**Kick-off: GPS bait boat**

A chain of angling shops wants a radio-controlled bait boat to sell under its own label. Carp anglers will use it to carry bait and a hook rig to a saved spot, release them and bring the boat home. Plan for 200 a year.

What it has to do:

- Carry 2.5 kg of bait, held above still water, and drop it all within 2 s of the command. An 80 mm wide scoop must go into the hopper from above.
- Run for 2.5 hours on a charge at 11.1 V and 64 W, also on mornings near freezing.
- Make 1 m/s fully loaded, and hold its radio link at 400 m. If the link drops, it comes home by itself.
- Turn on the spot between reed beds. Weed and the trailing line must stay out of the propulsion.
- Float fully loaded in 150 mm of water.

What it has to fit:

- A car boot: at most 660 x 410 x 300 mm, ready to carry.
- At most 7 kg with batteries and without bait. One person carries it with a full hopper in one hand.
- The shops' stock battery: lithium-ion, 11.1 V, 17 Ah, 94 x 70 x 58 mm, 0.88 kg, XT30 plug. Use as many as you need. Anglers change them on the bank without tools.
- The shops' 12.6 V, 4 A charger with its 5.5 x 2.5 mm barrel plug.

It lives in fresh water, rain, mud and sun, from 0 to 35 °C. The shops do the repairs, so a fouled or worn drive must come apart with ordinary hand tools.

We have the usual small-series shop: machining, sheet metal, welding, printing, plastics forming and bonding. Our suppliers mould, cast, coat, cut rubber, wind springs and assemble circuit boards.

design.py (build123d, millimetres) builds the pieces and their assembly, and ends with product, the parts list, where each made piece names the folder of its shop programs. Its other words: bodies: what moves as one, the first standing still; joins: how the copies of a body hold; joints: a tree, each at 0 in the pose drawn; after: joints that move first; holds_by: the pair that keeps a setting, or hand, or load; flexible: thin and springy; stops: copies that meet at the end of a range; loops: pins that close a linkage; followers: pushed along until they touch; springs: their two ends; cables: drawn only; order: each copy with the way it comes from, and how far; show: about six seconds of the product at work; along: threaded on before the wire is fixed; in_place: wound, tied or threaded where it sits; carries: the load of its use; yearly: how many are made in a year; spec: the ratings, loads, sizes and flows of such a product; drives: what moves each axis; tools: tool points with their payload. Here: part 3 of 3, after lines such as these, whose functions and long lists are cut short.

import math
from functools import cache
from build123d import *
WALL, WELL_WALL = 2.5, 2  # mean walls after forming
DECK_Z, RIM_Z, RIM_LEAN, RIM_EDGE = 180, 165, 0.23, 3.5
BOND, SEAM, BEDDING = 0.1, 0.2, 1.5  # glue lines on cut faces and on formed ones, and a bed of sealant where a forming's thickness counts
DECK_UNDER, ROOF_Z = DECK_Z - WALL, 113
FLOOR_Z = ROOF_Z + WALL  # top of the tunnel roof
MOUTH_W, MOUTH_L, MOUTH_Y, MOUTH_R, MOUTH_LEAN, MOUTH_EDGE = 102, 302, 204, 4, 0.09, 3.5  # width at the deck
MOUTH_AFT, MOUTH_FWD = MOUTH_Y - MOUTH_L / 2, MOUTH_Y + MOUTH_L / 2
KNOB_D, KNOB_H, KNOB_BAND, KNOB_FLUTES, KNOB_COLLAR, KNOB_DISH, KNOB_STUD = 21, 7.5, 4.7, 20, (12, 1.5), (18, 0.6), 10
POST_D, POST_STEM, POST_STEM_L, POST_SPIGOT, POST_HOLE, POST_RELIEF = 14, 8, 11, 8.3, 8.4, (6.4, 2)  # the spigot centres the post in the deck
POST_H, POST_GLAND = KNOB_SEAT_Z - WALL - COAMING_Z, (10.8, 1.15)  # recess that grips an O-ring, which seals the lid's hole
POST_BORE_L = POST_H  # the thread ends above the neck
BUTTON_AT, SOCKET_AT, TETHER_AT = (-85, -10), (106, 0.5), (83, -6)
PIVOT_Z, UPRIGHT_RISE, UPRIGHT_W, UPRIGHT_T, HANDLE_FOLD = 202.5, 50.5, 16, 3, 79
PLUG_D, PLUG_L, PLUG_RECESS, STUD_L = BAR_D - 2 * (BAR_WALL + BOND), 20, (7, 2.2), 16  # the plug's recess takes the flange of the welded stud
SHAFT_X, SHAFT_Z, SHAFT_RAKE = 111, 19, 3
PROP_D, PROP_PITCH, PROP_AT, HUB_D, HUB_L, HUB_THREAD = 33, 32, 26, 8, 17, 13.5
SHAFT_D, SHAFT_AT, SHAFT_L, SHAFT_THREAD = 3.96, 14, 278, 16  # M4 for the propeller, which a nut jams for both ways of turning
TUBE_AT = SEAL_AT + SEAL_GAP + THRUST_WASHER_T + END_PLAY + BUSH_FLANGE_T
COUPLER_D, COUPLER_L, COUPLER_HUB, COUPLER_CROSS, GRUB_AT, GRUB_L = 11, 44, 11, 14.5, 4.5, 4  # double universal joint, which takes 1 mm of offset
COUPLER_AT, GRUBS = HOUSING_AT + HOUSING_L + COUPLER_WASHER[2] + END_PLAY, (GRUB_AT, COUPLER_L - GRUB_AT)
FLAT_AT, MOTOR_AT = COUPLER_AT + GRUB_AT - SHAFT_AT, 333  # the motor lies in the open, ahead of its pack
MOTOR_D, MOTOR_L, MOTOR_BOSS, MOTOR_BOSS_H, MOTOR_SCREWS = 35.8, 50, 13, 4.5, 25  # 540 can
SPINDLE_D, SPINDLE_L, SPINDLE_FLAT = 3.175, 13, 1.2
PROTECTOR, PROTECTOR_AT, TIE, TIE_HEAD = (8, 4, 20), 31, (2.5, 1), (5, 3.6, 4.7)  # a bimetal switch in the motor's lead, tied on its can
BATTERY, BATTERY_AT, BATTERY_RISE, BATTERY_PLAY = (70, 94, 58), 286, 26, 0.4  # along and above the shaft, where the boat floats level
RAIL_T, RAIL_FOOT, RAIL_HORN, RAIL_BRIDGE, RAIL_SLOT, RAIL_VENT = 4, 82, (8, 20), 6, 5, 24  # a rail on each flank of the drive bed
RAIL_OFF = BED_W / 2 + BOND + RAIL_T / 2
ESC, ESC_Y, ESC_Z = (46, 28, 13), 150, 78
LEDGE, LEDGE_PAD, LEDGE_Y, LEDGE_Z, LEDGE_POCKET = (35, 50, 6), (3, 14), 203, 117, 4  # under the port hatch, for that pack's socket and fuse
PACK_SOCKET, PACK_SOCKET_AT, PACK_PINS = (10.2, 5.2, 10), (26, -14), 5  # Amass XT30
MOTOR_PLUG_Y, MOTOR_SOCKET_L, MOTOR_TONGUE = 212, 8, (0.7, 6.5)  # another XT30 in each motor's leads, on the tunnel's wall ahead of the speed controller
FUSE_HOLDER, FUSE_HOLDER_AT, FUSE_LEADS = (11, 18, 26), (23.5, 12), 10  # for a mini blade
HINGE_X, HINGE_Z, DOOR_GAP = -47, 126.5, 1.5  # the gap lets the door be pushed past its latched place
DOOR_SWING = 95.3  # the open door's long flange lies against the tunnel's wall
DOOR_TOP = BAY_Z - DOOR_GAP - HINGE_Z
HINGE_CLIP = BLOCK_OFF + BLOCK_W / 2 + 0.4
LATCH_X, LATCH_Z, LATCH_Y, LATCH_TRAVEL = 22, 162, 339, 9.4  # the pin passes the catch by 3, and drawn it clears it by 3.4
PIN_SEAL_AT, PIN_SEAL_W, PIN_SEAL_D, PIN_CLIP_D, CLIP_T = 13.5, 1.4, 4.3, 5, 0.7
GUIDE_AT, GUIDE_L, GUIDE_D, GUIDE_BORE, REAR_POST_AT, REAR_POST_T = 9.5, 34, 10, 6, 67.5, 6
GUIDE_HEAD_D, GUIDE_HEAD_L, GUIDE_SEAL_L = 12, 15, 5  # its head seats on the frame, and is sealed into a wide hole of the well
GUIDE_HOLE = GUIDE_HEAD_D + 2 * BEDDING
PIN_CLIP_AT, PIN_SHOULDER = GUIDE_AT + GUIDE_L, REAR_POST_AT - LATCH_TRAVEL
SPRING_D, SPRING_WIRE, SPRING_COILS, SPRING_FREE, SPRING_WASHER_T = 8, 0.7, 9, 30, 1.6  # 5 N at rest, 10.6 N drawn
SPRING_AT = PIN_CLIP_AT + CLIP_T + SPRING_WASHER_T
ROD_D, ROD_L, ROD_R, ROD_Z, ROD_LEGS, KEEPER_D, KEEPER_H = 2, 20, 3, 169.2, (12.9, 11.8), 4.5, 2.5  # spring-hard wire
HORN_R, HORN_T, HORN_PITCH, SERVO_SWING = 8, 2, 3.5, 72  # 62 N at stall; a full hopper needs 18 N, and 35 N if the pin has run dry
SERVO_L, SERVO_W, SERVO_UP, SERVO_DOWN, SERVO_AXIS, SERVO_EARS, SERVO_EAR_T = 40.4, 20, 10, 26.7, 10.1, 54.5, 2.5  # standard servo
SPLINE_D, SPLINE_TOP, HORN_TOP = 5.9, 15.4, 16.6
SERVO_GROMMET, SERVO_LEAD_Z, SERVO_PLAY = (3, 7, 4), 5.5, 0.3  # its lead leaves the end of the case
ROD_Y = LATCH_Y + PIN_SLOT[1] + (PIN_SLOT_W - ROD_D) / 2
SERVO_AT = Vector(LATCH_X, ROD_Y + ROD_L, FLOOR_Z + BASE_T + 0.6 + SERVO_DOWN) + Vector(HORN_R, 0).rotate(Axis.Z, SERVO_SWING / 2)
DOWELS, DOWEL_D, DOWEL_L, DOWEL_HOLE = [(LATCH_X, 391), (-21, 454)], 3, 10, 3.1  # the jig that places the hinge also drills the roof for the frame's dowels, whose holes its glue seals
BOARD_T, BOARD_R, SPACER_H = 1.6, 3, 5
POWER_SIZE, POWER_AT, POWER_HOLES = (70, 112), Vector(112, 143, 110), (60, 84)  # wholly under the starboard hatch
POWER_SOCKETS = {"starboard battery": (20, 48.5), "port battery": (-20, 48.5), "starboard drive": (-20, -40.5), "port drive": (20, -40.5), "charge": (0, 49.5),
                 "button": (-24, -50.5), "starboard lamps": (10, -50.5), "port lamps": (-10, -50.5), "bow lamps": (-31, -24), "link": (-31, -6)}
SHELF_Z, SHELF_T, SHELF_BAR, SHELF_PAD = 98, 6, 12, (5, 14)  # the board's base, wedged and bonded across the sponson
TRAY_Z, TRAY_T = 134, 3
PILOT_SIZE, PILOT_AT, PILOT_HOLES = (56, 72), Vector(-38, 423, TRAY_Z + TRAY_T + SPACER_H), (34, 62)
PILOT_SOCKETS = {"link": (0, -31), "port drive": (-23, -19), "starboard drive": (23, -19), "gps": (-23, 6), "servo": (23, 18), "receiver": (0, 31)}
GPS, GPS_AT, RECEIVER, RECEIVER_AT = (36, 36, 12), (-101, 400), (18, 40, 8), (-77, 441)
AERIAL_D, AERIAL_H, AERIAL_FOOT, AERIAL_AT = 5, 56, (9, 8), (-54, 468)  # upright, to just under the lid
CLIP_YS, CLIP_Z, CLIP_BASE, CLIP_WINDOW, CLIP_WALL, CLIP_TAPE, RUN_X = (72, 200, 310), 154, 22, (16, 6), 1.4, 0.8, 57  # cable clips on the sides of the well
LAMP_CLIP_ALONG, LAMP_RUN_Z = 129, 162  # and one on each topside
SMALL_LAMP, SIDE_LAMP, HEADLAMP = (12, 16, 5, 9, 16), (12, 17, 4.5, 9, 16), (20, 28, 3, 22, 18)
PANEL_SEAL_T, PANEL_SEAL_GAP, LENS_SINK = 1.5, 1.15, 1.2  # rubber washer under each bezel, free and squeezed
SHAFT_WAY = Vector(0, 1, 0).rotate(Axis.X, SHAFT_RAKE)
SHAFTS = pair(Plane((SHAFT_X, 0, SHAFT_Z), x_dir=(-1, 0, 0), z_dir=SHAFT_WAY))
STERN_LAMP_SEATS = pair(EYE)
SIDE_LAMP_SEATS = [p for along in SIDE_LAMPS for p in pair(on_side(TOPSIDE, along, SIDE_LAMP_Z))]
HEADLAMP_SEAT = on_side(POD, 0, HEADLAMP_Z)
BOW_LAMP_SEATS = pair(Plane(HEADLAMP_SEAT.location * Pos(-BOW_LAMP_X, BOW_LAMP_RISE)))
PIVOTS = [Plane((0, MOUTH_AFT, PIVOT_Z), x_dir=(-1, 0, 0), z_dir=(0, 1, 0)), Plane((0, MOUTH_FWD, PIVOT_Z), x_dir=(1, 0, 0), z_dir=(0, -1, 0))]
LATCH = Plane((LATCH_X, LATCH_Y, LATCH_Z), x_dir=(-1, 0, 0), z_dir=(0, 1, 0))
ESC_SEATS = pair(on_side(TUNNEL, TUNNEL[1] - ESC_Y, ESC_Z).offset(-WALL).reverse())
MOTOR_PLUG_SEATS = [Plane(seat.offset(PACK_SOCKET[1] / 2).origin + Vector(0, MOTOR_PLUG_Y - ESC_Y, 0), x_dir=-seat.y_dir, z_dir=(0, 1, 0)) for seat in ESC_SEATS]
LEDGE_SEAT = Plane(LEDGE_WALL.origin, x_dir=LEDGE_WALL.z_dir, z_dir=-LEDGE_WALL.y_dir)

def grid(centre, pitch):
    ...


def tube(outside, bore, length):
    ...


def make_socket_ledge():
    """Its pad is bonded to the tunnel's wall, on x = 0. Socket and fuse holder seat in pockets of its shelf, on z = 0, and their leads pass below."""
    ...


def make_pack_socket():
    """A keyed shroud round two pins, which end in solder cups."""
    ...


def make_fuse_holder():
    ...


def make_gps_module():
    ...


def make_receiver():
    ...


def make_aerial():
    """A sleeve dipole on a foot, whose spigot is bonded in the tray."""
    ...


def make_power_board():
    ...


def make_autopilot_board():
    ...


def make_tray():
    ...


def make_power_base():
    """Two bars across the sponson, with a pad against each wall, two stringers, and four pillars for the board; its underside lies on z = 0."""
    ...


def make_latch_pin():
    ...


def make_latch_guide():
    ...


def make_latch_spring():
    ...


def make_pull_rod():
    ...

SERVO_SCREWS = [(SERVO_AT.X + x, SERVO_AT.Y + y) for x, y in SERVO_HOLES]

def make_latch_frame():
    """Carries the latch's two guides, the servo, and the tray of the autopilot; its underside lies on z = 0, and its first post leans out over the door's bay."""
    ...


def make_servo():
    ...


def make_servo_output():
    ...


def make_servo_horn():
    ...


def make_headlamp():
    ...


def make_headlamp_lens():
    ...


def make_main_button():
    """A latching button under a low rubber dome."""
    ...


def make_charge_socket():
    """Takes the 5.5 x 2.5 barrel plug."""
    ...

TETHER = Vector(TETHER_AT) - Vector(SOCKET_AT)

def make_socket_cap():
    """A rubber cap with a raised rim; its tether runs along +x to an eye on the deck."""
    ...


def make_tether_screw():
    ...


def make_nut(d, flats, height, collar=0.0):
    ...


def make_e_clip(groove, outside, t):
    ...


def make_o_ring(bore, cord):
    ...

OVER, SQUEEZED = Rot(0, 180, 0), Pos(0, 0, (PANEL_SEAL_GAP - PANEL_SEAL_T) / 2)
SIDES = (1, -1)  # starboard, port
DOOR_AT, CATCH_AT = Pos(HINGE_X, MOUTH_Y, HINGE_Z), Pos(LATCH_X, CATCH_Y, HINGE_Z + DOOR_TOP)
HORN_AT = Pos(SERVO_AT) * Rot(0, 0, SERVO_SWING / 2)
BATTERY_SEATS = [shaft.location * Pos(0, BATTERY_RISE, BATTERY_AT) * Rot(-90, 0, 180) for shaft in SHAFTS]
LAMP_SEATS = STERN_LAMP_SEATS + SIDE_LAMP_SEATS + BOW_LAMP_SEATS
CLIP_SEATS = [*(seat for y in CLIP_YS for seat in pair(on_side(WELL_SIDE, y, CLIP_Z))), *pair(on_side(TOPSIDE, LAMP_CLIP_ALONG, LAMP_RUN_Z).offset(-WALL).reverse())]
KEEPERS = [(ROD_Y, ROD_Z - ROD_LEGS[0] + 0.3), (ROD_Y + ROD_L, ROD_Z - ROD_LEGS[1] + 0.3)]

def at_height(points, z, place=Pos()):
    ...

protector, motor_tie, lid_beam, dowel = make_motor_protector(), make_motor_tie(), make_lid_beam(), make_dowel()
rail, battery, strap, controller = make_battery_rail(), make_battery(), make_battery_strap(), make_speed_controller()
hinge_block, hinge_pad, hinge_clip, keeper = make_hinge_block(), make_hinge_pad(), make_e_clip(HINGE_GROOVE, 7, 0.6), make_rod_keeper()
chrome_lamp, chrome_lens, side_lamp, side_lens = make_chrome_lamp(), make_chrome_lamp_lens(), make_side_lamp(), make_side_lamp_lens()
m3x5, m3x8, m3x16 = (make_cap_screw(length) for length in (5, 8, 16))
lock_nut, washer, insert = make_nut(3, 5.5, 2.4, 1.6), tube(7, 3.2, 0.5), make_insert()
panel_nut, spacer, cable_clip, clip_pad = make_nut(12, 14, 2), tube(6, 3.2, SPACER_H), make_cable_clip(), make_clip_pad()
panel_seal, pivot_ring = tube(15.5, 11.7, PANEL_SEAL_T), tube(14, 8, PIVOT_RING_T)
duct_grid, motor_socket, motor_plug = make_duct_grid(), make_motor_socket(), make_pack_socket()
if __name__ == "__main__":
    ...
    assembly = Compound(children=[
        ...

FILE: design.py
        *[DOOR_AT * Rot(s * 90, 0, 0) * Pos(0, 0, HINGE_CLIP) * hinge_clip for s in SIDES],  # Hinge clip

        Pos(0, 0, FLOOR_Z) * make_latch_frame(),  # Latch frame-1
        *[place * dowel for place in at_height(DOWELS, ROOF_Z)],  # Frame dowel
        LATCH.offset(GUIDE_AT).location * make_latch_guide(),  # Latch guide-1
        LATCH.offset(MOUTH_FWD - LATCH_Y - BEDDING).location * tube(GUIDE_HOLE, GUIDE_HEAD_D, GUIDE_SEAL_L),  # Guide sealant-1
        LATCH.location * make_latch_pin(),  # Latch pin-1
        LATCH.offset(PIN_SEAL_AT + PIN_SEAL_W / 2).location * make_o_ring(4, 1),  # Latch seal-1
        LATCH.offset(PIN_CLIP_AT).location * Rot(0, 0, -90) * make_e_clip(PIN_CLIP_D, 11, CLIP_T),  # Latch clip-1
        LATCH.offset(PIN_CLIP_AT + CLIP_T).location * tube(12, 6.4, SPRING_WASHER_T),  # Spring seat-1
        LATCH.offset(SPRING_AT).location * make_latch_spring(),  # Latch spring-1
        Pos(LATCH_X, ROD_Y, ROD_Z) * make_pull_rod(),  # Pull rod-1
        *[Pos(LATCH_X, y, z) * keeper for y, z in KEEPERS],  # Rod keeper
        Pos(SERVO_AT) * make_servo(),  # Servo-1
        HORN_AT * make_servo_output(),  # Servo output-1
        HORN_AT * make_servo_horn(),  # Servo horn-1
        *[place * insert for place in at_height(SERVO_SCREWS, SERVO_AT.Z)],  # Servo insert
        *[place * washer for place in at_height(SERVO_SCREWS, SERVO_AT.Z + SERVO_EAR_T)],  # Servo washer
        *[place * m3x8 for place in at_height(SERVO_SCREWS, SERVO_AT.Z + SERVO_EAR_T + 0.5)],  # Servo screw

        *[Plane.YZ.offset(s * SHAFT_X + flank * RAIL_OFF - RAIL_T / 2).location * rail for s in SIDES for flank in SIDES],  # Battery rail
        *[place * battery for place in BATTERY_SEATS],  # Battery
        *[place * strap for place in BATTERY_SEATS],  # Battery strap
        LEDGE_SEAT.location * make_socket_ledge(),  # Socket ledge-1
        LEDGE_SEAT.location * Pos(*PACK_SOCKET_AT, -LEDGE_POCKET) * make_pack_socket(),  # Pack socket-1
        LEDGE_SEAT.location * Pos(*FUSE_HOLDER_AT, -LEDGE_POCKET) * make_fuse_holder(),  # Fuse holder-1
        *[seat.location * controller for seat in ESC_SEATS],  # Speed controller
        *[seat.location * motor_socket for seat in MOTOR_PLUG_SEATS],  # Motor socket
        *[seat.location * Pos(0, 0, PACK_SOCKET[2]) * OVER * motor_plug for seat in MOTOR_PLUG_SEATS],  # Motor plug
        *[seat.location * clip_pad for seat in CLIP_SEATS],  # Clip pad
        *[seat.offset(CLIP_TAPE).location * cable_clip for seat in CLIP_SEATS],  # Cable clip
        Pos(0, 0, SHELF_Z) * make_power_base(),  # Power base-1
        Pos(POWER_AT) * make_power_board(),  # Power board-1
        *[place * insert for place in at_height(grid(POWER_AT, POWER_HOLES), POWER_AT.Z)],  # Power board insert
        *[place * m3x8 for place in at_height(grid(POWER_AT, POWER_HOLES), POWER_AT.Z + BOARD_T)],  # Power board screw
        Pos(0, 0, TRAY_Z) * make_tray(),  # Tray-1
        Pos(PILOT_AT) * make_autopilot_board(),  # Autopilot board-1
        *[place * insert for place in at_height(grid(PILOT_AT, PILOT_HOLES), TRAY_Z)],  # Tray insert
        *[place * spacer for place in at_height(grid(PILOT_AT, PILOT_HOLES), TRAY_Z + TRAY_T)],  # Spacer
        *[place * m3x16 for place in at_height(grid(PILOT_AT, PILOT_HOLES), PILOT_AT.Z + BOARD_T)],  # Tray screw
        Pos(*GPS_AT, TRAY_Z + TRAY_T) * make_gps_module(),  # GPS module-1
        Pos(*RECEIVER_AT, TRAY_Z + TRAY_T) * make_receiver(),  # Receiver-1
        Pos(*AERIAL_AT, TRAY_Z + TRAY_T) * make_aerial(),  # Aerial-1

        *[seat.location * chrome_lamp for seat in STERN_LAMP_SEATS],  # Stern lamp
        *[seat.location * chrome_lens for seat in STERN_LAMP_SEATS],  # Stern lamp lens
        *[seat.location * side_lamp for seat in SIDE_LAMP_SEATS],  # Side lamp
        *[seat.location * side_lens for seat in SIDE_LAMP_SEATS],  # Side lamp lens
        *[seat.location * chrome_lamp for seat in BOW_LAMP_SEATS],  # Bow lamp
        *[seat.location * chrome_lens for seat in BOW_LAMP_SEATS],  # Bow lamp lens
        *[seat.location * SQUEEZED * panel_seal for seat in LAMP_SEATS],  # Lamp seal
        *[seat.offset(-WALL).location * OVER * panel_nut for seat in LAMP_SEATS],  # Lamp nut
        HEADLAMP_SEAT.location * make_headlamp(),  # Headlamp-1
        HEADLAMP_SEAT.location * make_headlamp_lens(),  # Headlamp lens-1
        HEADLAMP_SEAT.location * SQUEEZED * tube(27, 19.5, PANEL_SEAL_T),  # Headlamp seal-1
        HEADLAMP_SEAT.offset(-WALL).location * OVER * make_nut(20, 24, 3),  # Headlamp nut-1
        Pos(*BUTTON_AT, DECK_Z) * make_main_button(),  # Main button-1
        Pos(*SOCKET_AT, DECK_Z) * make_charge_socket(),  # Charge socket-1
        Pos(*BUTTON_AT, DECK_Z) * SQUEEZED * panel_seal,  # Button seal-1
        Pos(*SOCKET_AT, DECK_Z) * SQUEEZED * tube(13, 9.7, PANEL_SEAL_T),  # Socket seal-1
        Pos(*BUTTON_AT, DECK_UNDER) * OVER * panel_nut,  # Button nut-1
        Pos(*SOCKET_AT, DECK_UNDER) * OVER * make_nut(10, 14, 3),  # Socket nut-1
        Plane((*SOCKET_AT, DECK_Z), x_dir=TETHER).location * make_socket_cap(),  # Socket cap-1
        Pos(*TETHER_AT, DECK_Z + 1.1) * make_tether_screw(),  # Tether screw-1
        Pos(*TETHER_AT, DECK_UNDER) * OVER * make_nut(4, 7, 3, 2),  # Tether nut-1
    ])


# ---- The product

def made(name, material, finish, **more):
    return {name: {"folder": name.lower().replace(" ", "_"), "material": material, "finish": finish, **more}}


def bought(name, finish, material, grams, *threads):
    return {"bought": name, "finish": finish, "material": material, "grams": grams, **({"threads": list(threads)} if threads else {})}


def thread(male, d, pitch, z0, z1, x=0):
    return {"male": male, "d": d, "pitch": pitch, "from": [x, 0, z0], "to": [x, 0, z1]}


def cross_thread(d, pitch, z, y0, y1):
    return {"male": False, "d": d, "pitch": pitch, "from": [0, y0, z], "to": [0, y1, z]}


def copies(name, *numbers):
    """Copies 1 to n of a piece, or from one number to another."""
    first, last = (1, *numbers)[-2:]
    return [f"{name}-{k}" for k in range(first, last + 1)]


def xyz(point):
    return [round(v, 3) + 0.0 for v in Vector(point)]


def put(names, way, travel):
    return {"put": [names] if isinstance(names, str) else names, "from": xyz(way), "travel": travel}


def along(names, *moves):
    return {"put": [names] if isinstance(names, str) else names, "path": [xyz(move) for move in moves]}


def group(name, first, *steps):
    return {"group": name, "steps": [{"put": [first] if isinstance(first, str) else first}, *steps]}


ABOVE, BELOW, AHEAD, ASTERN, ABEAM = Vector(0, 0, 1), Vector(0, 0, -1), Vector(0, 1, 0), Vector(0, -1, 0), Vector(1, 0, 0)
SHAFT_UP, PROPELLERS = SHAFTS[0].y_dir, ("Right propeller-1", "Left propeller-1")


def shaft_body(k):
    return [f"Propeller shaft-{k}", PROPELLERS[k - 1], f"Propeller nut-{k}", f"Shaft seal-{k}", f"Coupler-{k}", f"Motor spindle-{k}",
            *copies("Thrust washer", 2 * k - 1, 2 * k), *copies("Grub screw", 2 * k - 1, 2 * k)]


def drive_joins(k):
    two = lambda name: copies(name, 2 * k - 1, 2 * k)
    bonded = [("Shroud", "Grille"), ("Duct grid", "Shroud"), ("Duct saddle", "Saddle bedding"), ("Grille saddle", "Dome bedding"),
              *((name, "Shaft tube") for name in ("Duct saddle", "Grille saddle", "Drive bed", "Seal housing"))]
    return [*([f"{a}-{k}", f"{b}-{k}", "glue"] for a, b in bonded),
            *([f"{a}-{k}", "Hull-1", "glue"] for a in ("Saddle bedding", "Dome bedding", "Drive bed", "Shaft tube", "Speed controller", "Motor socket")),
            *([f"Motor tie-{k}", f"{piece}-{k}", "tie"] for piece in ("Motor", "Motor protector")),
            *([rail, piece, "glue"] for rail in two("Battery rail") for piece in ("Hull-1", f"Drive bed-{k}")),
            *([bush, f"{seat}-{k}", "glue"] for bush, seat in zip(two("Shaft bush"), ("Shaft tube", "Seal housing"))),
            [f"Tube seal-{k}", f"Seal housing-{k}", "press"], [f"Motor plug-{k}", f"Motor socket-{k}", "press"],
            *([insert, f"{saddle}-{k}", "press"] for insert, saddle in zip(two("Grille insert"), ("Duct saddle", "Grille saddle"))),
            *([insert, f"Drive bed-{k}", "press"] for insert in two("Bed insert")),
            *([f"Battery strap-{k}", piece, "tie"] for piece in (f"Battery-{k}", *two("Battery rail")))]


def drive_steps(k):
    """The stern gear is bonded up on the bench, with the grille as its jig, and slides up the groove until its collar seats; the grille lies on shims while the bedding sets."""
    two = lambda name: copies(name, 2 * k - 1, 2 * k)
    return [group(f"guard {k}", f"Grille-{k}", put(f"Shroud-{k}", -SHAFT_WAY, 15)),
            group(f"stern gear {k}", f"Shaft tube-{k}", put(two("Shaft bush")[0], -SHAFT_WAY, 15), put(f"Duct saddle-{k}", SHAFT_WAY, 260), put(f"Grille saddle-{k}", SHAFT_WAY, 100),
                  put(two("Grille insert"), -SHAFT_UP, 12), put(f"@guard {k}", -SHAFT_WAY, 190), put(two("Grille screw"), -SHAFT_UP, 15)),
            put(f"@stern gear {k}", -SHAFT_WAY, 300), {"put": [f"Saddle bedding-{k}", f"Dome bedding-{k}"], "in_place": "poured"},
            group(f"bed {k}", f"Drive bed-{k}", put(two("Bed insert"), SHAFT_UP, 10)), along(f"@bed {k}", SHAFT_WAY * 18, ABOVE * 190),
            group(f"housing {k}", f"Seal housing-{k}", put(two("Shaft bush")[1], SHAFT_WAY, 20), put(f"Tube seal-{k}", SHAFT_WAY, 10)),
            along(f"@housing {k}", SHAFT_WAY * 12, ABOVE * 170),
            group(f"shaft {k}", f"Propeller shaft-{k}", put(f"Propeller nut-{k}", -SHAFT_WAY, 20), put(PROPELLERS[k - 1], -SHAFT_WAY, 20),
                  *[put(name, SHAFT_WAY, SHAFT_L) for name in (two("Thrust washer")[0], f"Shaft seal-{k}", two("Thrust washer")[1])]),
            put(f"@shaft {k}", -SHAFT_WAY, 330), put(f"Duct grid-{k}", -SHAFT_WAY, 20), along(f"Coupler washer-{k}", SHAFT_WAY * 12, ABOVE * 170),
            group(f"motor {k}", [f"Motor-{k}", f"Motor spindle-{k}"], put(f"Motor bracket-{k}", -SHAFT_WAY, 20), put(two("Motor screw"), -SHAFT_WAY, 30),
                  put(f"Coupler-{k}", -SHAFT_WAY, 15), put(two("Grub screw")[1], SHAFT_UP, 20),
                  put(f"Motor protector-{k}", SHAFT_UP, 10), {"put": [f"Motor tie-{k}"], "in_place": "tied"}),
            along(f"@motor {k}", SHAFT_WAY * 10, SHAFT_UP * 190), put(two("Bed screw"), SHAFT_UP, 190), put(two("Grub screw")[0], SHAFT_UP, 190),
            put(two("Battery rail"), ABOVE, 190), along(f"Speed controller-{k}", ABEAM * SIDES[k - 1] * 10, ABOVE * 130),
            along(f"Motor socket-{k}", ABEAM * SIDES[k - 1] * 10, ABOVE * 130), along(f"Motor plug-{k}", AHEAD * 12, ABEAM * SIDES[k - 1] * 5, ABOVE * 130)]


def lamp_steps(lamp, k, seal, nut, seat):
    return [put(seal, seat.z_dir, 45), put([f"{lamp}-{k}", f"{lamp} lens-{k}"], seat.z_dir, 45), along(nut, seat.z_dir * -20, ABOVE * 70)]


def upright_steps(k):
    inward = PIVOTS[k - 1].z_dir
    return [group(f"upright {k}", f"Upright-{k}", put(f"Bar stud-{k}", inward, 20), put(f"Bar plug-{k}", inward, 20)), put(f"@upright {k}", -inward, 30),
            along(f"Pivot bush-{k}", inward * 10), put(f"Wave washer-{k}", -inward, 10)]


def pivot_steps(k):
    inward = PIVOTS[k - 1].z_dir
    return [put(f"Pivot washer-{k}", ABOVE, 70), along(f"Pivot ring-{k}", inward * -2, BELOW * 40), along(f"Pivot seal-{k}", inward * -2, BELOW * 40),
            put(f"Lid beam-{k}", BELOW, 40), put(f"Pivot nut-{k}", BELOW, 40), put(f"Pivot screw-{k}", inward, 30)]


def lead(d, colour, *corners):
    """A cable in straight runs, with bends of three and a half diameters' radius."""
    corners = [Vector(c) for c in corners]
    ways = [(b - a).normalized() for a, b in zip(corners, corners[1:])]
    through = [(corners[0], ways[0])]
    for corner, u, v in zip(corners[1:], ways, ways[1:]):
        back = 3.5 * d * math.tan(math.radians(u.get_angle(v)) / 2)
        through += [(corner - u * back, u), (corner + v * back, v)]
    return {"d": d, "finish": f"{colour} plastic", "through": [["hull", xyz(at), xyz(way)] for at, way in [*through, (corners[-1], ways[-1])]]}


def out_of(board, socket, top, pin=0.0):
    """From a socket straight up to the height top."""
    at = board + Vector(*(POWER_SOCKETS if board == POWER_AT else PILOT_SOCKETS)[socket], BOARD_T) + Vector(0, pin)
    return [at, Vector(at.X, at.Y, top)]


def behind(seat, leg, aside, length=SMALL_LAMP[4]):
    """From the back of a lamp along its axis."""
    return [seat.offset(-length - z).origin + Vector(aside) for z in (0, leg)]


def across(z):
    """From port to starboard, behind the well."""
    return [(-RUN_X, 30, z), (RUN_X, 30, z)]


def on_ledge(unit, x, y, z):
    """A point measured from the seat of the pack's socket or of the fuse holder."""
    return LEDGE_SEAT.from_local_coords((unit[0] + x, unit[1] + y, z - LEDGE_POCKET))


def port_feed():
    """From the port pack's socket through its fuse to the power board; it is laid before the deck goes on, and stays there."""
    plus, minus = ([on_ledge(PACK_SOCKET_AT, s * PACK_PINS / 2, 0, z) for z in (-3, -15)] for s in (-1, 1))
    fuse_in, fuse_out = ([on_ledge(FUSE_HOLDER_AT, 0, s * FUSE_LEADS / 2, z) for z in (0, -15)] for s in (-1, 1))

    def to_board(colour, start, pin, z):
        x, _, low = start[-1]
        return lead(3, colour, *start, (x, ESC_Y, low), (x, ESC_Y, z), (-RUN_X, 100, z), *across(z), (RUN_X, 145 + 2 * pin, z), *out_of(POWER_AT, "port battery", z, pin)[::-1])

    return [lead(3, "red", *plus, *fuse_in[::-1]), to_board("red", fuse_out, -2.5, CLIP_Z + 5.5), to_board("black", minus, 2.5, CLIP_Z + 2)]


def side_harness(k):
    s, side = SIDES[k], ("starboard", "port")[k]
    at = lambda *points: [(s * x, y, z) for x, y, z in points]
    tag = lambda x, z: SHAFTS[k].from_local_coords((-s * x, 0, MOTOR_AT + MOTOR_L + z))
    stern, after, forward = STERN_LAMP_SEATS[k], SIDE_LAMP_SEATS[k], SIDE_LAMP_SEATS[k + 2]
    aft, fore, wall = ESC_Y - ESC[0] / 2, ESC_Y + ESC[0] / 2, 69
    cut_out = lambda x, z: SHAFTS[k].from_local_coords((-s * x, (MOTOR_D + PROTECTOR[1]) / 2, MOTOR_AT + PROTECTOR_AT + PROTECTOR[2] / 2 + z))
    plug = lambda pin, *places: [MOTOR_PLUG_SEATS[k].from_local_coords((pin * PACK_PINS / 2, 0, z)) for z in places]
    cups_aft, cups_fore = -MOTOR_SOCKET_L - 3, PACK_SOCKET[2] + 3

    def pack_lead(colour, pin, z):
        top = (BATTERY_SEATS[k] * Pos(s * 20, 16 - BATTERY[1] / 2 - pin, BATTERY[2])).position
        socket = out_of(POWER_AT, f"{side} battery", z, pin)[0] if s > 0 else on_ledge(PACK_SOCKET_AT, pin, 0, PACK_SOCKET[2] - 1)
        return lead(3, colour, top, (top.X, top.Y, z), (socket.X, socket.Y, z), socket)

    def drive_lead(colour, pin, z):
        socket, down = out_of(POWER_AT, f"{side} drive", z, pin), aft - 14.5 + pin
        way = [] if s > 0 else [(RUN_X, socket[0].Y, z), *across(z)[::-1], (-RUN_X, 86, z)]
        return lead(3, colour, *socket, *way, *at((wall, down, z), (wall, down, ESC_Z + 5 + pin), (wall, aft, ESC_Z + 5 + pin)))

    to_pilot = at((RUN_X, 345, CLIP_Z + 2), (48, 403, 168)) if s > 0 else at((RUN_X, 330, CLIP_Z + 2), (61, 372, 164))
    to_stern = at((104, 54, 134)) if s > 0 else [(80, 18, 132), (-55, 18, 134), (-98, 54, 142)]
    return [
        pack_lead("red", -2.5, 142 if s > 0 else 150), pack_lead("black", 2.5, 137 if s > 0 else 145),
        drive_lead("red", 2.5, 135 if s > 0 else CLIP_Z - 2), drive_lead("black", -2.5, 139 if s > 0 else CLIP_Z - 5.5),
        lead(3, "yellow", *at((wall, fore, ESC_Z + 4), (wall, fore + 7, ESC_Z + 4)), *plug(1, cups_aft - 7, cups_aft)),
        lead(3, "yellow", *plug(1, cups_fore, cups_fore + 7), *at((wall, 270, 56), (wall, 396, 56)), cut_out(-2, 22), cut_out(-2, 0)),
        lead(3, "yellow", cut_out(2, 0), cut_out(2, 26), tag(12, 17), tag(12, 5)),
        lead(3, "blue", *at((wall, fore, ESC_Z - 4), (wall, fore + 7, ESC_Z - 4)), *plug(-1, cups_aft - 7, cups_aft)),
        lead(3, "blue", *plug(-1, cups_fore, cups_fore + 5), *at((wall, 266, 46), (wall, 400, 46)), tag(-12, 17), tag(-12, 5)),
        lead(1.3, "white", *at((wall, ESC_Y + 15, ESC_Z + ESC[1] / 2), (wall, ESC_Y + 15, 135), (RUN_X + 1.5, ESC_Y + 38, CLIP_Z - 1.5 * (s < 0) + 2 * (s > 0))), *to_pilot,
             *out_of(PILOT_AT, f"{side} drive", to_pilot[-1][2])[::-1]),
        lead(3, "black", *out_of(POWER_AT, f"{side} lamps", 132), *to_stern, *behind(stern, 16, (-s * 2, -1, 0))[::-1]),
        lead(3, "black", *behind(stern, 14, (s * 2, 1, 0)), *behind(after, 14, (0, -2.5, 0))[::-1]),
        lead(3, "black", *behind(after, 20, (0, 2.5, 0)), *at((163, 120, LAMP_RUN_Z), (166, 260, LAMP_RUN_Z), (149, 290, 156)), *behind(forward, 12.5, (0, 0, 0))[::-1]),
    ]


def harness():
    starboard, port = BOW_LAMP_SEATS
    servo_lead = SERVO_AT + Vector(-SERVO_AXIS - SERVO_GROMMET[0], 0, SERVO_LEAD_Z - SERVO_DOWN)
    gps_lead, radio = Vector(*GPS_AT, TRAY_Z) + Vector(GPS[0] / 2, 0, 9), Vector(*RECEIVER_AT, TRAY_Z + 7)
    radio_lead, coax = (radio + (0, s * RECEIVER[1] / 2, 0) for s in (-1, 1))
    to_bow = behind(starboard, 11, (2.5, 0, 0))
    return [
        *side_harness(0), *side_harness(1), *port_feed(),
        lead(3, "black", *out_of(POWER_AT, "button", 127), (70, 10, 127), (-50, 8, 138), (*BUTTON_AT, 146), (*BUTTON_AT, DECK_Z - 17)),
        lead(4, "red", *out_of(POWER_AT, "charge", 143), (*SOCKET_AT, 143), (*SOCKET_AT, DECK_Z - 16)),
        lead(4, "grey", *out_of(POWER_AT, "link", CLIP_Z - 2), (RUN_X, 172, CLIP_Z - 2), (RUN_X, 322, CLIP_Z - 2), (84, 384, 174), *out_of(PILOT_AT, "link", 174)[::-1]),
        lead(3, "black", *out_of(POWER_AT, "bow lamps", CLIP_Z - 6), (RUN_X, 160, CLIP_Z - 6), (RUN_X, 335, CLIP_Z - 6), (80, 400, 150), (80, to_bow[1].Y, 138), *to_bow[::-1]),
        lead(2.5, "black", *behind(starboard, 11, (-2.5, 0, 0)), *behind(HEADLAMP_SEAT, 9, (3, 0, 0), HEADLAMP[4])[::-1]),
        lead(2.5, "black", *behind(HEADLAMP_SEAT, 9, (-3, 0, 0), HEADLAMP[4]), *behind(port, 11, (0, 0, 0))[::-1]),
        *(lead(1.2, colour, *[servo_lead + step for step in ((0, pin / 2, 0), (-5.6 - pin / 2, pin / 2, 0), (-5.6 - pin / 2, pin - 17, 0), (-5.6 - pin / 2, pin - 17, 35.5))],
               *out_of(PILOT_AT, "servo", 160, pin)[::-1]) for colour, pin in (("orange", -2.5), ("red", 0), ("brown", 2.5))),  # signal, 5 V and ground, on pins 1 to 3
        lead(2.5, "grey", gps_lead, gps_lead + (10, 0, 0), gps_lead + (10, 0, 20), *out_of(PILOT_AT, "gps", 163)[::-1]),
        lead(2.5, "grey", radio_lead, radio_lead + (0, -10, 0), radio_lead + (0, -10, 28), *out_of(PILOT_AT, "receiver", 169)[::-1]),
        lead(1.2, "black", coax, (coax.X, AERIAL_AT[1], coax.Z), (AERIAL_AT[0] - AERIAL_FOOT[0] / 2, AERIAL_AT[1], coax.Z)),
    ]


GREEN, MOTOR = "#3ec43a plastic", "brushed DC motor 540, slow wind, 12 V 30 W, 7500 rpm, stall 11 A, with suppression capacitors"
SERVO = "standard servo 40 x 20, 5 V 1 A, 0.5 N m, with lead and plug"
RED, BLUE, WHITE, BEAM = (f"sealed LED lamp {size}, {colour}, 12 V {watts} W" for size, colour, watts in (
    ("M12x1", "red", 0.25), ("M12x1", "blue", 0.25), ("M12x1", "white", 0.25), ("M20x1.5", "warm white", 1.5)))
CORD, SEALANT = "hollow sponge cord 7 x 1.2, cut to length", "polyurethane marine adhesive sealant, from the cartridge"
BARREL = thread(True, 12, 1, 0, -SMALL_LAMP[4])
INSERT, M3X8 = {"bought": "INSERT M3x6", "finish": "brass"}, {"bought": "ISO4762 M3x8", "finish": "stainless steel"}
PANEL_NUT = bought("thin panel nut M12x1, hexagon 14, 2 thick, brass", "nickel", "brass", 1.1, thread(False, 12, 1, 0, 2))
LAMPS = [("Stern lamp", 1), ("Stern lamp", 2), *[("Side lamp", k) for k in (1, 2, 3, 4)], ("Bow lamp", 1), ("Bow lamp", 2)]


def rubber_washer(size, grams):
    return bought(f"rubber sealing washer {size}", "black rubber", "rubber EPDM", grams)


def stainless(name):
    return {"bought": name, "finish": "stainless steel", "material": "stainless steel A4"}


product = {
    "name": "GPS bait boat",
    "yearly": 200,
    "pieces": {
        **made("Hull", "ABS", "black plastic"), **made("Deck", "ABS", GREEN), **made("Lid", "ABS", GREEN), **made("Hopper well", "ABS", GREEN),
        **made("Tunnel tab", "ABS", "dark grey plastic"),
        "Lid gasket": bought(CORD, "black rubber", "foam EPDM", 14), "Hopper gasket": bought(CORD, "black rubber", "foam EPDM", 7.5),
        **{name: bought(SEALANT, "black rubber", "polyurethane rubber", grams) for name, grams in (
            ("Well sealant", 20), ("Flange sealant", 13), ("Deck sealant", 76), ("Guide sealant", 0.4), ("Saddle bedding", 1.7), ("Dome bedding", 2.7))},
        **made("Lid beam", "aluminium 5052-H32", "aluminium"), **made("Post plate", "aluminium 5052-H32", "aluminium"),
        **made("Knob post", "brass C360", "brass", threads=[thread(True, 8, 1.25, -WALL - POST_RELIEF[1], -POST_STEM_L), thread(False, 5, 0.8, POST_H - POST_GLAND[1], POST_H - POST_BORE_L)]),
        "Post nut": stainless("ISO4035 M8"), "Post seal": {"bought": "ORING 8x1.5", "material": "rubber NBR"},
        "Knob": bought("fluted thumb knob 21, stainless stud M5x10", "black plastic", "PA6", 4.5, thread(True, 5, 0.8, 0, -KNOB_STUD)),

        **made("Upright", "stainless steel 304", "black paint"), **made("Carry bar", "aluminium 6063-T6", "aluminium"),
        **made("Bar plug", "aluminium 6061-T6", "aluminium", threads=[thread(False, 5, 0.8, PLUG_RECESS[1], PLUG_L)]), **made("Pivot bush", "stainless steel 303", "stainless steel"),
        "Bar stud": bought("weld stud M5 x 16, ISO 13918 PT, stainless A2", "stainless steel", "stainless steel 304", 2.1, thread(True, 5, 0.8, 2, STUD_L)),
        "Grip": bought("rubber handle grip for 16 tube, 97 long", "black rubber", "rubber EPDM", 21),
        "Wave washer": stainless("DIN137 M8"), "Pivot screw": stainless("ISO7380 M5x25"),
        "Pivot nut": bought("nylon-insert flange nut M5, DIN 6926, stainless A2", "stainless steel", "stainless steel", 2, thread(False, 5, 0.8, 0, 7.1)),
        "Pivot seal": {"bought": "ORING 5x1.2", "material": "rubber NBR"}, "Pivot ring": bought("shim ring 8 x 14 x 1, DIN 988, stainless", "stainless steel", "stainless steel", 0.8),
        "Pivot washer": bought("large washer ISO7093 M5, 15 x 1, stainless A2", "stainless steel", "stainless steel", 1.2),

        **made("Shroud", "aluminium 6061-T6", "aluminium"), **made("Duct grid", "ASA", "black plastic"), **made("Grille", "stainless steel 316", "stainless steel"),
        **made("Duct saddle", "ASA", "black plastic"), **made("Grille saddle", "ASA", "black plastic"), **made("Drive bed", "ASA", "black plastic"),
        **made("Shaft tube", "brass C260", "brass"), **made("Shaft bush", "phosphor bronze", "bronze"),
        "Grille screw": stainless("ISO7380 M3x6"), "Grille insert": INSERT,
        **made("Seal housing", "aluminium 6061-T6", "aluminium"),
        "Tube seal": bought("rotary shaft seal 4 x 11 x 6, sprung lip, stainless spring", "black rubber", "rubber NBR", 0.8),
        "Coupler washer": bought("ptfe thrust washer 3.3 x 14 x 1", "white plastic", "PTFE", 0.3),
        **made("Propeller shaft", "stainless steel 316", "stainless steel", threads=[thread(True, 4, 0.7, 0, SHAFT_THREAD)]),
        "Coupler": bought("double universal joint for model boats, 11 x 44, bores 3.175", "stainless steel", "stainless steel", 24,
                          *[cross_thread(3, 0.5, z, COUPLER_D / 2, SPINDLE_D / 2) for z in GRUBS]),
        **made("Motor bracket", "aluminium 5052-H32", "aluminium"),
        **{f"{hand} propeller": bought(f"model boat propeller 33 mm, two blades, {hand.lower()} hand, M4 insert", "#1fa58a plastic", "PA6", 2.5,
                                       thread(False, 4, 0.7, 0, -HUB_THREAD)) for hand in ("Right", "Left")},
        "Propeller nut": stainless("ISO4032 M4"), "Thrust washer": {"bought": "ISO7089 M4", "finish": "brass", "material": "brass"},
        "Shaft seal": {"bought": "ORING 4x2", "material": "rubber NBR"}, "Grub screw": stainless("ISO4026 M3x4"),
        "Motor": bought(MOTOR, "zinc steel", "steel", 158, *[thread(False, 3, 0.5, 0, -4.5, s * MOTOR_SCREWS / 2) for s in SIDES]),
        "Motor spindle": bought(MOTOR, "steel", "steel", 1),
        "Motor protector": bought("self-resetting bimetal motor protector 16 V DC, holds 3.5 A, opens at 5 A or 90 C, sleeved", "white plastic", "steel in polyester sleeve", 2.5),
        "Motor tie": bought("heat-stabilised nylon tie, 2.5 wide, for 125 C", "black plastic", "PA6", 0.45),
        "Motor plug": bought("XT30 connector, male, with solder cups, 15 A, 30 A peak", "yellow plastic", "PA6 and brass", 1),
        "Motor socket": bought("XT30 connector, female, with solder cups, 15 A, 30 A peak", "yellow plastic", "PA6 and brass", 1),
        "Motor screw": stainless("ISO4762 M3x5"), "Bed screw": M3X8, "Bed insert": INSERT,
        # Propeller nuts, grub screws and motor screws are set with thread lock; the bed screws have a nylon patch

        **made("Door", "aluminium 5052-H32", "black paint"), **made("Door catch", "stainless steel 304", "stainless steel"),
        **made("Door beam", "aluminium 6063-T6", "black paint"), **made("Hinge pad", "ASA", "black plastic"),
        **made("Hinge block", "acetal (POM)", "black plastic"), **made("Hinge pin", "stainless steel 303", "stainless steel"),
        "Catch screw": stainless("ISO7380 M3x10"), "Catch washer": stainless("ISO7089 M3"), "Catch nut": stainless("ISO10511 M3"),
        "Hinge screw": stainless("ISO7380 M3x20"), "Hinge insert": INSERT, "Hinge clip": stainless("DIN6799 3.2"),  # the screws are bedded in silicone
        **made("Latch frame", "ASA", "black plastic"), **made("Latch guide", "brass C360", "brass"), **made("Latch pin", "stainless steel 303", "stainless steel"),
        **made("Latch spring", "stainless steel 304", "stainless steel"), **made("Pull rod", "stainless steel 304", "stainless steel"),
        "Latch seal": {"bought": "ORING 4x1", "material": "rubber NBR"}, "Latch clip": stainless("DIN6799 5"), "Spring seat": stainless("ISO7089 M6"), "Frame dowel": stainless("ISO2338 3x10"),
        "Rod keeper": bought("silicone keeper sleeve for 2 mm wire", "white rubber", "silicone", 0.05),
        "Servo": bought(SERVO, "black plastic", "pa6, glass-filled", 43.8), "Servo output": bought(SERVO, "brass", "brass", 1.2),

        "Servo horn": bought("single-arm servo horn, 25 teeth, with its screw", "white plastic", "pom", 1), "Servo insert": INSERT, "Servo washer": stainless("ISO7089 M3"), "Servo screw": M3X8,

        **made("Battery rail", "ABS", "black plastic"), **made("Power base", "ASA", "black plastic"), **made("Tray", "ABS", "black plastic"),
        **made("Power board", "FR4", "green"), **made("Autopilot board", "FR4", "green"),
        "Battery": bought("lithium-ion battery pack 3S5P 11.1 V 17 Ah, with protection board and thermistor, XT30 lead", "blue plastic", "cells in PVC sleeve", 880),
        **made("Socket ledge", "ASA", "black plastic"), "Pack socket": bought("XT30 connector, male, with solder cups, 15 A, 30 A peak", "yellow plastic", "PA6 and brass", 1),
        "Fuse holder": bought("splash-proof in-line fuse holder with mini blade fuse 20 A", "black plastic", "PVC and brass", 7),
        "Battery strap": {**bought("hook-and-loop strap 20 x 330", "black fabric", "webbing", 6), "flexible": True},
        "Speed controller": bought("waterproof reversing speed controller for brushed motors, 2S to 3S, 30 A, with current cut-out", "red paint", "potted board", 42),
        "GPS module": bought("GPS and compass module 5 V 0.3 W, with patch aerial", "black plastic", "board in ABS case", 22),
        "Receiver": bought("long-range radio receiver with telemetry 2.4 GHz LoRa, 100 mW, aerial socket, 5 V 0.5 W", "dark grey plastic", "board in ABS case", 9),
        "Aerial": bought("sleeve dipole aerial 2.4 GHz, 2 dBi, with coaxial lead", "black plastic", "brass in ABS sleeve", 4),
        "Power board insert": INSERT, "Power board screw": M3X8, "Tray insert": INSERT, "Tray screw": stainless("ISO4762 M3x16"),
        "Cable clip": bought("cable clip with flat base 22 x 22", "white plastic", "ABS", 1.1), "Clip pad": bought("double-sided foam tape pad 22 x 22 x 0.8", "grey rubber", "foam", 0.1),
        "Spacer": bought("round spacer M3 x 5, bore 3.2, outside 6, nylon", "natural white nylon", "pa6", 0.115),

        "Stern lamp": bought(RED, "chrome", "brass", 9, BARREL), "Stern lamp lens": bought(RED, "#ff2a1e plastic", "PC", 0.3),
        "Side lamp": bought(BLUE, "black plastic", "PA6", 4, BARREL), "Side lamp lens": bought(BLUE, "#3050ff plastic", "PC", 0.3),
        "Bow lamp": bought(WHITE, "chrome", "brass", 9, BARREL), "Bow lamp lens": bought(WHITE, "white plastic", "PC", 0.3), "Lamp nut": PANEL_NUT,
        "Headlamp": bought(BEAM, "chrome", "aluminium", 16, thread(True, 20, 1.5, 0, -HEADLAMP[4])), "Headlamp lens": bought(BEAM, "#fff0c8 plastic", "PC", 1.5),
        "Headlamp nut": bought("thin panel nut M20x1.5, hexagon 24, 3 thick, brass", "nickel", "brass", 5.27, thread(False, 20, 1.5, 0, 3)),
        "Lamp seal": rubber_washer("M12, 15.5 x 1.5", 0.15), "Headlamp seal": rubber_washer("M20, 27 x 1.5", 0.5),
        "Button seal": rubber_washer("M12, 15.5 x 1.5", 0.15), "Socket seal": rubber_washer("M10, 13 x 1.5", 0.1),
        "Main button": bought("sealed latching push-button switch M12x1, 36 V 2 A", "black plastic", "PA6", 7, BARREL), "Button nut": PANEL_NUT,
        "Charge socket": bought("sealed DC panel socket 5.5 x 2.5, M10x1, 24 V 7 A", "brass", "brass", 7, thread(True, 10, 1, 0, -16)),
        "Socket nut": bought("thin panel nut M10x1, hexagon 14, 3 thick, brass", "nickel", "brass", 2.3, thread(False, 10, 1, 0, 3)),
        "Socket cap": bought("rubber cap with tether for DC socket", "black rubber", "rubber EPDM", 1.5),
        "Tether screw": bought("wafer-head screw M4x10, head 12 x 1.4, stainless A2", "chrome", "stainless steel", 2.1, thread(True, 4, 0.7, 0, -10)), "Tether nut": stainless("ISO10511 M4"),
    },
    "bodies": {
        "hull": ["Hull-1"], "starboard shaft": shaft_body(1), "port shaft": shaft_body(2),
        "horn": ["Servo output-1", "Servo horn-1"], "rod": ["Pull rod-1", *copies("Rod keeper", 2)],
        "latch pin": ["Latch pin-1", "Latch seal-1", "Latch clip-1", "Spring seat-1"],
        "door": ["Door-1", "Door beam-1", "Door catch-1", *copies("Catch screw", 2), *copies("Catch washer", 2), *copies("Catch nut", 2)],
        "handle": ["Carry bar-1", "Grip-1", *copies("Upright", 2), *copies("Bar stud", 2), *copies("Bar plug", 2)],
    },
    # The inserts are knurled and set hot; speed controllers, GPS module and receiver stick by foam tape; the horn has a spline and a screw
    # The door's beam is stitch-welded (TIG) along both its edges, and the door is levelled before its ears are drilled
    "joins": [
        *drive_joins(1), *drive_joins(2),
        *([name, "Hull-1", "glue"] for name in ("Deck-1", "Deck sealant-1", "Well sealant-1", "Tunnel tab-1", "Power base-1", "Socket ledge-1", "Latch frame-1", *copies("Hinge pad", 2))),
        *([name, "Deck-1", "glue"] for name in ("Flange sealant-1", "Deck sealant-1", "Lid gasket-1", *copies("Knob post", 4), *copies("Post plate", 4))),
        *([name, "Hopper well-1", "glue"] for name in ("Well sealant-1", "Flange sealant-1", "Guide sealant-1")),
        *([name, "Lid-1", "glue"] for name in ("Hopper gasket-1", *copies("Lid beam", 2))), ["Door beam-1", "Door-1", "weld"],
        *([dowel, "Latch frame-1", "glue"] for dowel in copies("Frame dowel", 2)), *([name, "Socket ledge-1", "glue"] for name in ("Pack socket-1", "Fuse holder-1")),
        *([f"Clip pad-{k}", name, "glue"] for k, wall in enumerate(["Hopper well-1"] * 6 + ["Hull-1"] * 2, 1) for name in (f"Cable clip-{k}", wall)),
        ["Latch guide-1", "Latch frame-1", "glue"], ["Latch guide-1", "Guide sealant-1", "glue"], *([f"{name}-1", "Tray-1", "glue"] for name in ("GPS module", "Receiver", "Aerial")),
        *([insert, "Power base-1", "press"] for insert in copies("Power board insert", 4)),
        *([insert, f"Hinge pad-{k}", "press"] for k in (1, 2) for insert in copies("Hinge insert", 2 * k - 1, 2 * k)),
        *([insert, "Latch frame-1", "press"] for insert in copies("Tray insert", 4) + copies("Servo insert", 4)),
        *([keeper, "Pull rod-1", "press"] for keeper in copies("Rod keeper", 2)),
        *([f"Bar stud-{k}", f"Upright-{k}", "weld"] for k in (1, 2)), *([plug, "Carry bar-1", "glue"] for plug in copies("Bar plug", 2)),
        ["Servo horn-1", "Servo output-1", "press"], ["Grip-1", "Carry bar-1", "press"], ["Socket cap-1", "Charge socket-1", "press"],
        ["Latch clip-1", "Latch pin-1", "snap"], *([clip, "Hinge pin-1", "snap"] for clip in copies("Hinge clip", 2)),
    ],
    "joints": [
        *({"name": f"{side} propeller", "type": "hinge", "on": "hull", "moves": f"{side} shaft", "at": xyz(shaft.offset(TUBE_AT).origin), "axis": list(SHAFT_WAY)}
          for side, shaft in zip(("starboard", "port"), SHAFTS)),
        {"name": "servo", "type": "hinge", "on": "hull", "moves": "horn", "at": xyz(SERVO_AT), "axis": xyz(BELOW), "range": [0, SERVO_SWING]},
        {"name": "rod", "type": "hinge", "on": "horn", "moves": "rod", "at": xyz((LATCH_X, ROD_Y + ROD_L, SERVO_AT.Z + HORN_TOP - HORN_T / 2)), "axis": xyz(ABOVE)},
        {"name": "latch", "type": "slide", "on": "hull", "moves": "latch pin", "at": xyz(LATCH.offset(PIN_CLIP_AT).origin), "axis": xyz(AHEAD), "range": [0, LATCH_TRAVEL]},
        {"name": "door", "type": "hinge", "on": "hull", "moves": "door", "at": xyz(DOOR_AT.position), "axis": xyz(AHEAD), "range": [0, DOOR_SWING],
         "after": {"servo": SERVO_SWING}, "holds_by": ["Latch pin-1", "Door catch-1"]},
        {"name": "handle", "type": "hinge", "on": "hull", "moves": "handle", "at": [0, MOUTH_Y, PIVOT_Z], "axis": xyz(AHEAD), "range": [-HANDLE_FOLD, HANDLE_FOLD],
         "holds_by": ["Wave washer-1", "Upright-1"]},
    ],
    "loops": [{"type": "slot", "between": ["latch pin", "rod"], "at": xyz((LATCH_X, ROD_Y, LATCH_Z)), "axis": xyz(ABOVE), "along": xyz(AHEAD)}],
    "followers": [{"joint": "latch", "between": ["Latch pin-1", "Pull rod-1"], "toward": -1}],  # the catch's lip also pushes the pin back
    "stops": [{"joint": "latch", "at": 0, "between": ["Latch clip-1", "Latch guide-1"]}, {"joint": "latch", "at": LATCH_TRAVEL, "between": ["Latch pin-1", "Latch frame-1"]},
              {"joint": "door", "at": DOOR_SWING, "between": ["Door-1", "Hull-1"]}],
    "springs": [{"copy": "Latch spring-1", "from": ["latch pin", xyz(LATCH.offset(SPRING_AT).origin)], "to": ["hull", xyz(LATCH.offset(REAR_POST_AT).origin)]}],
    "drives": [
        *({"joint": f"{side} propeller", "by": [f"Motor-{k}", f"Motor spindle-{k}"], "rated": 0.035, "peak": 0.12, "speed": 5500 * 6} for k, side in ((1, "starboard"), (2, "port"))),
        {"joint": "servo", "by": ["Servo-1", "Servo output-1"], "rated": 0.17, "peak": 0.5, "speed": 270},  # its ends of travel are set in the autopilot, short of the pin's stops
    ],
    "tools": [{"on": "Door-1", "at": xyz((0, MOUTH_Y, HINGE_Z + DOOR_TOP)), "payload_kg": 2.5}],
    "carries": [{"on": ["Door-1"], "newtons": 25}],
    # Pack rail, 11.1 V (12.6 full): two packs, each by an XT30 pair of 1.3 mm2, a 15 A fuse and an ideal diode, so that neither can feed the other.
    #   Each pack plugs in under its own hatch; from the port socket a fixed pair, fused there at 20 A, runs behind the well to the power board.
    # Charge input, 12.6 V 4 A: a 5 A fuse, a switch that opens above 13.7 V, and a diode to each pack, so that the socket's pin is dead.
    # Switched rail, 11.1 V, 6 A at rated torque and 21 A at stall: through two P-channel transistors that the main button turns on, so that it cuts every drive.
    #   Each motor (2.7 A, 10 A at stall): a 10 A fuse against shorts, a shunt and an XT30 pair to its 30 A speed controller, which has a three-core signal lead to the autopilot, and an XT30 plug and socket in its leads to the motor.
    #   The autopilot divides each shunt's current by the throttle, which gives the motor's own; over half the stall current of that throttle for 0.2 s, it stops and backs the propeller.
    #   Failing that, the protector in the motor's lead opens at 5 A or 90 C, at any throttle, and closes again once it has cooled.
    #   Lamps (0.3 A, fused at 0.75 A): a two-core chain down each side and one to the bow, switched on the power board by the autopilot.
    # 5 V rail, 2 A: the converter on the power board, by the seven-core link, which also carries the battery voltage, the two currents and the two lamp commands.
    #   Latch servo (1 A at stall), GPS with compass (0.06 A) and receiver (0.1 A): each by its own lead of three to six cores to the autopilot board; a coaxial lead goes on to the aerial.
    # 3.3 V rail, 0.03 A: the autopilot's regulator, for its controller. There are no brakes, encoders or fans. Both boards are lacquered against damp
    "cables": harness(),
    "order": [
        {"put": ["Hull-1"]}, put("Tunnel tab-1", BELOW, 130), *drive_steps(1), *drive_steps(2),
        *(step for n, (lamp, seat) in enumerate(zip(LAMPS, LAMP_SEATS), 1) for step in lamp_steps(*lamp, f"Lamp seal-{n}", f"Lamp nut-{n}", seat)),
        *lamp_steps("Headlamp", 1, "Headlamp seal-1", "Headlamp nut-1", HEADLAMP_SEAT),
        group("power base", "Power base-1", put(copies("Power board insert", 4), ABOVE, 10)), put("@power base", ABOVE, 90),
        group("socket ledge", "Socket ledge-1", put(["Pack socket-1", "Fuse holder-1"], LEDGE_SEAT.z_dir, 20)), along("@socket ledge", LEDGE_SEAT.x_dir * 10, ABOVE * 90),
        *(step for k in (1, 2) for step in (group(f"hinge pad {k}", f"Hinge pad-{k}", put(copies("Hinge insert", 2 * k - 1, 2 * k), BELOW, 10)), put(f"@hinge pad {k}", ABOVE, 60))),
        group("latch frame", "Latch frame-1", put(copies("Tray insert", 4) + copies("Servo insert", 4), ABOVE, 40), put(copies("Frame dowel", 2), BELOW, 15),
              along(["Servo-1", "Servo output-1"], ASTERN * (SERVO_W + 1), ABOVE * 60), put(copies("Servo washer", 4), ABOVE, 30), put(copies("Servo screw", 4), ABOVE, 30),
              put("Tray-1", ABOVE, 40), put(copies("Spacer", 4), ABOVE, 40), put("Autopilot board-1", ABOVE, 40),
              put(copies("Tray screw", 4), ABOVE, 50), put(["GPS module-1", "Receiver-1", "Aerial-1"], ABOVE, 40)),
        put("@latch frame", ABOVE, 80), put("Hopper well-1", ABOVE, 80), along("Latch guide-1", ASTERN * 45, ABOVE * 40), {"put": ["Well sealant-1", "Guide sealant-1"], "in_place": "poured"},
        *(along(f"{name}-{k}", seat.z_dir * 20, ABOVE * 50) for k, seat in enumerate(CLIP_SEATS, 1) for name in ("Clip pad", "Cable clip")),
        group("door", "Door-1", put("Door beam-1", BELOW, 20), put("Door catch-1", ABOVE, 20), put(copies("Catch screw", 2), BELOW, 20),
              put(copies("Catch washer", 2), ABOVE, 20), put(copies("Catch nut", 2), ABOVE, 20), put("Hinge pin-1", ASTERN, 350), put("Hinge block-1", ASTERN, 20), put("Hinge block-2", AHEAD, 20), put(copies("Hinge clip", 2), -ABEAM, 10)),
        put("@door", BELOW, 200), put(copies("Hinge screw", 4), BELOW, 140),
        put("Spring seat-1", ABOVE, 40), put("Latch spring-1", ABOVE, 40),
        group("latch pin", "Latch pin-1", put("Latch seal-1", ASTERN, 20)), along("@latch pin", ASTERN * 100, ABOVE * 40), put("Latch clip-1", ABOVE, 40),
        group("horn", "Servo horn-1", put("Pull rod-1", ABOVE, 20), put("Rod keeper-2", BELOW, 10)), put("@horn", ABOVE, 40), along("Rod keeper-1", BELOW * 4, ABEAM * -10, ABOVE * 40),
        group("deck", "Deck-1", put(copies("Knob post", 4), ABOVE, 20), put(copies("Post plate", 4), BELOW, 30), put(copies("Post nut", 4), BELOW, 30),
              put(["Button seal-1", "Socket seal-1"], ABOVE, 20), put(["Main button-1", "Charge socket-1"], ABOVE, 30), put(["Button nut-1", "Socket nut-1"], BELOW, 30),
              put("Socket cap-1", ABOVE, 20), put("Tether screw-1", ABOVE, 30), put("Tether nut-1", BELOW, 30)),
        {"put": ["Flange sealant-1"], "in_place": "poured"}, put("@deck", ABOVE, 40), {"put": ["Deck sealant-1"], "in_place": "poured"}, put("Lid gasket-1", ABOVE, 30), put(copies("Post seal", 4), ABOVE, 20),
        put("Power board-1", ABOVE, 90), put(copies("Power board screw", 4), ABOVE, 90),
        put(copies("Battery", 2), SHAFT_UP, 150), {"put": copies("Battery strap", 2), "in_place": "threaded"},
        group("handle", "Carry bar-1", put("Grip-1", AHEAD, 170), *upright_steps(1), *upright_steps(2)),
        group("lid", "Lid-1", put("@handle", ABOVE, 40), *pivot_steps(1), *pivot_steps(2), put("Hopper gasket-1", BELOW, 20)),
        put("@lid", ABOVE, 40), put(copies("Knob", 4), ABOVE, 80),
    ],
    "show": [
        {"light": True, "seconds": 0.4},
        {"move": {"starboard propeller": 1440, "port propeller": -1440}, "seconds": 1.8, "steady": True},
        {"move": {"servo": SERVO_SWING}, "seconds": 0.4}, {"move": {"door": DOOR_SWING}, "seconds": 0.7},
        {"move": {"starboard propeller": 2160, "port propeller": -720}, "seconds": 1, "steady": True},
        {"move": {"door": 0}, "seconds": 0.6}, {"move": {"servo": 0}, "seconds": 0.3},
        {"move": {"handle": HANDLE_FOLD}, "seconds": 0.7}, {"move": {"handle": 0}, "seconds": 0.7},
    ],
    "spec": {
        "size": [596, 372, 264], "grams": 6100,
        "volts": 11.1, "watts": 64, "run_hours": 2.5,
        "loads": [{"on": "Carry bar-1", "newtons": 85, "way": xyz(ABOVE)}],  # carried with a full hopper
    },
}
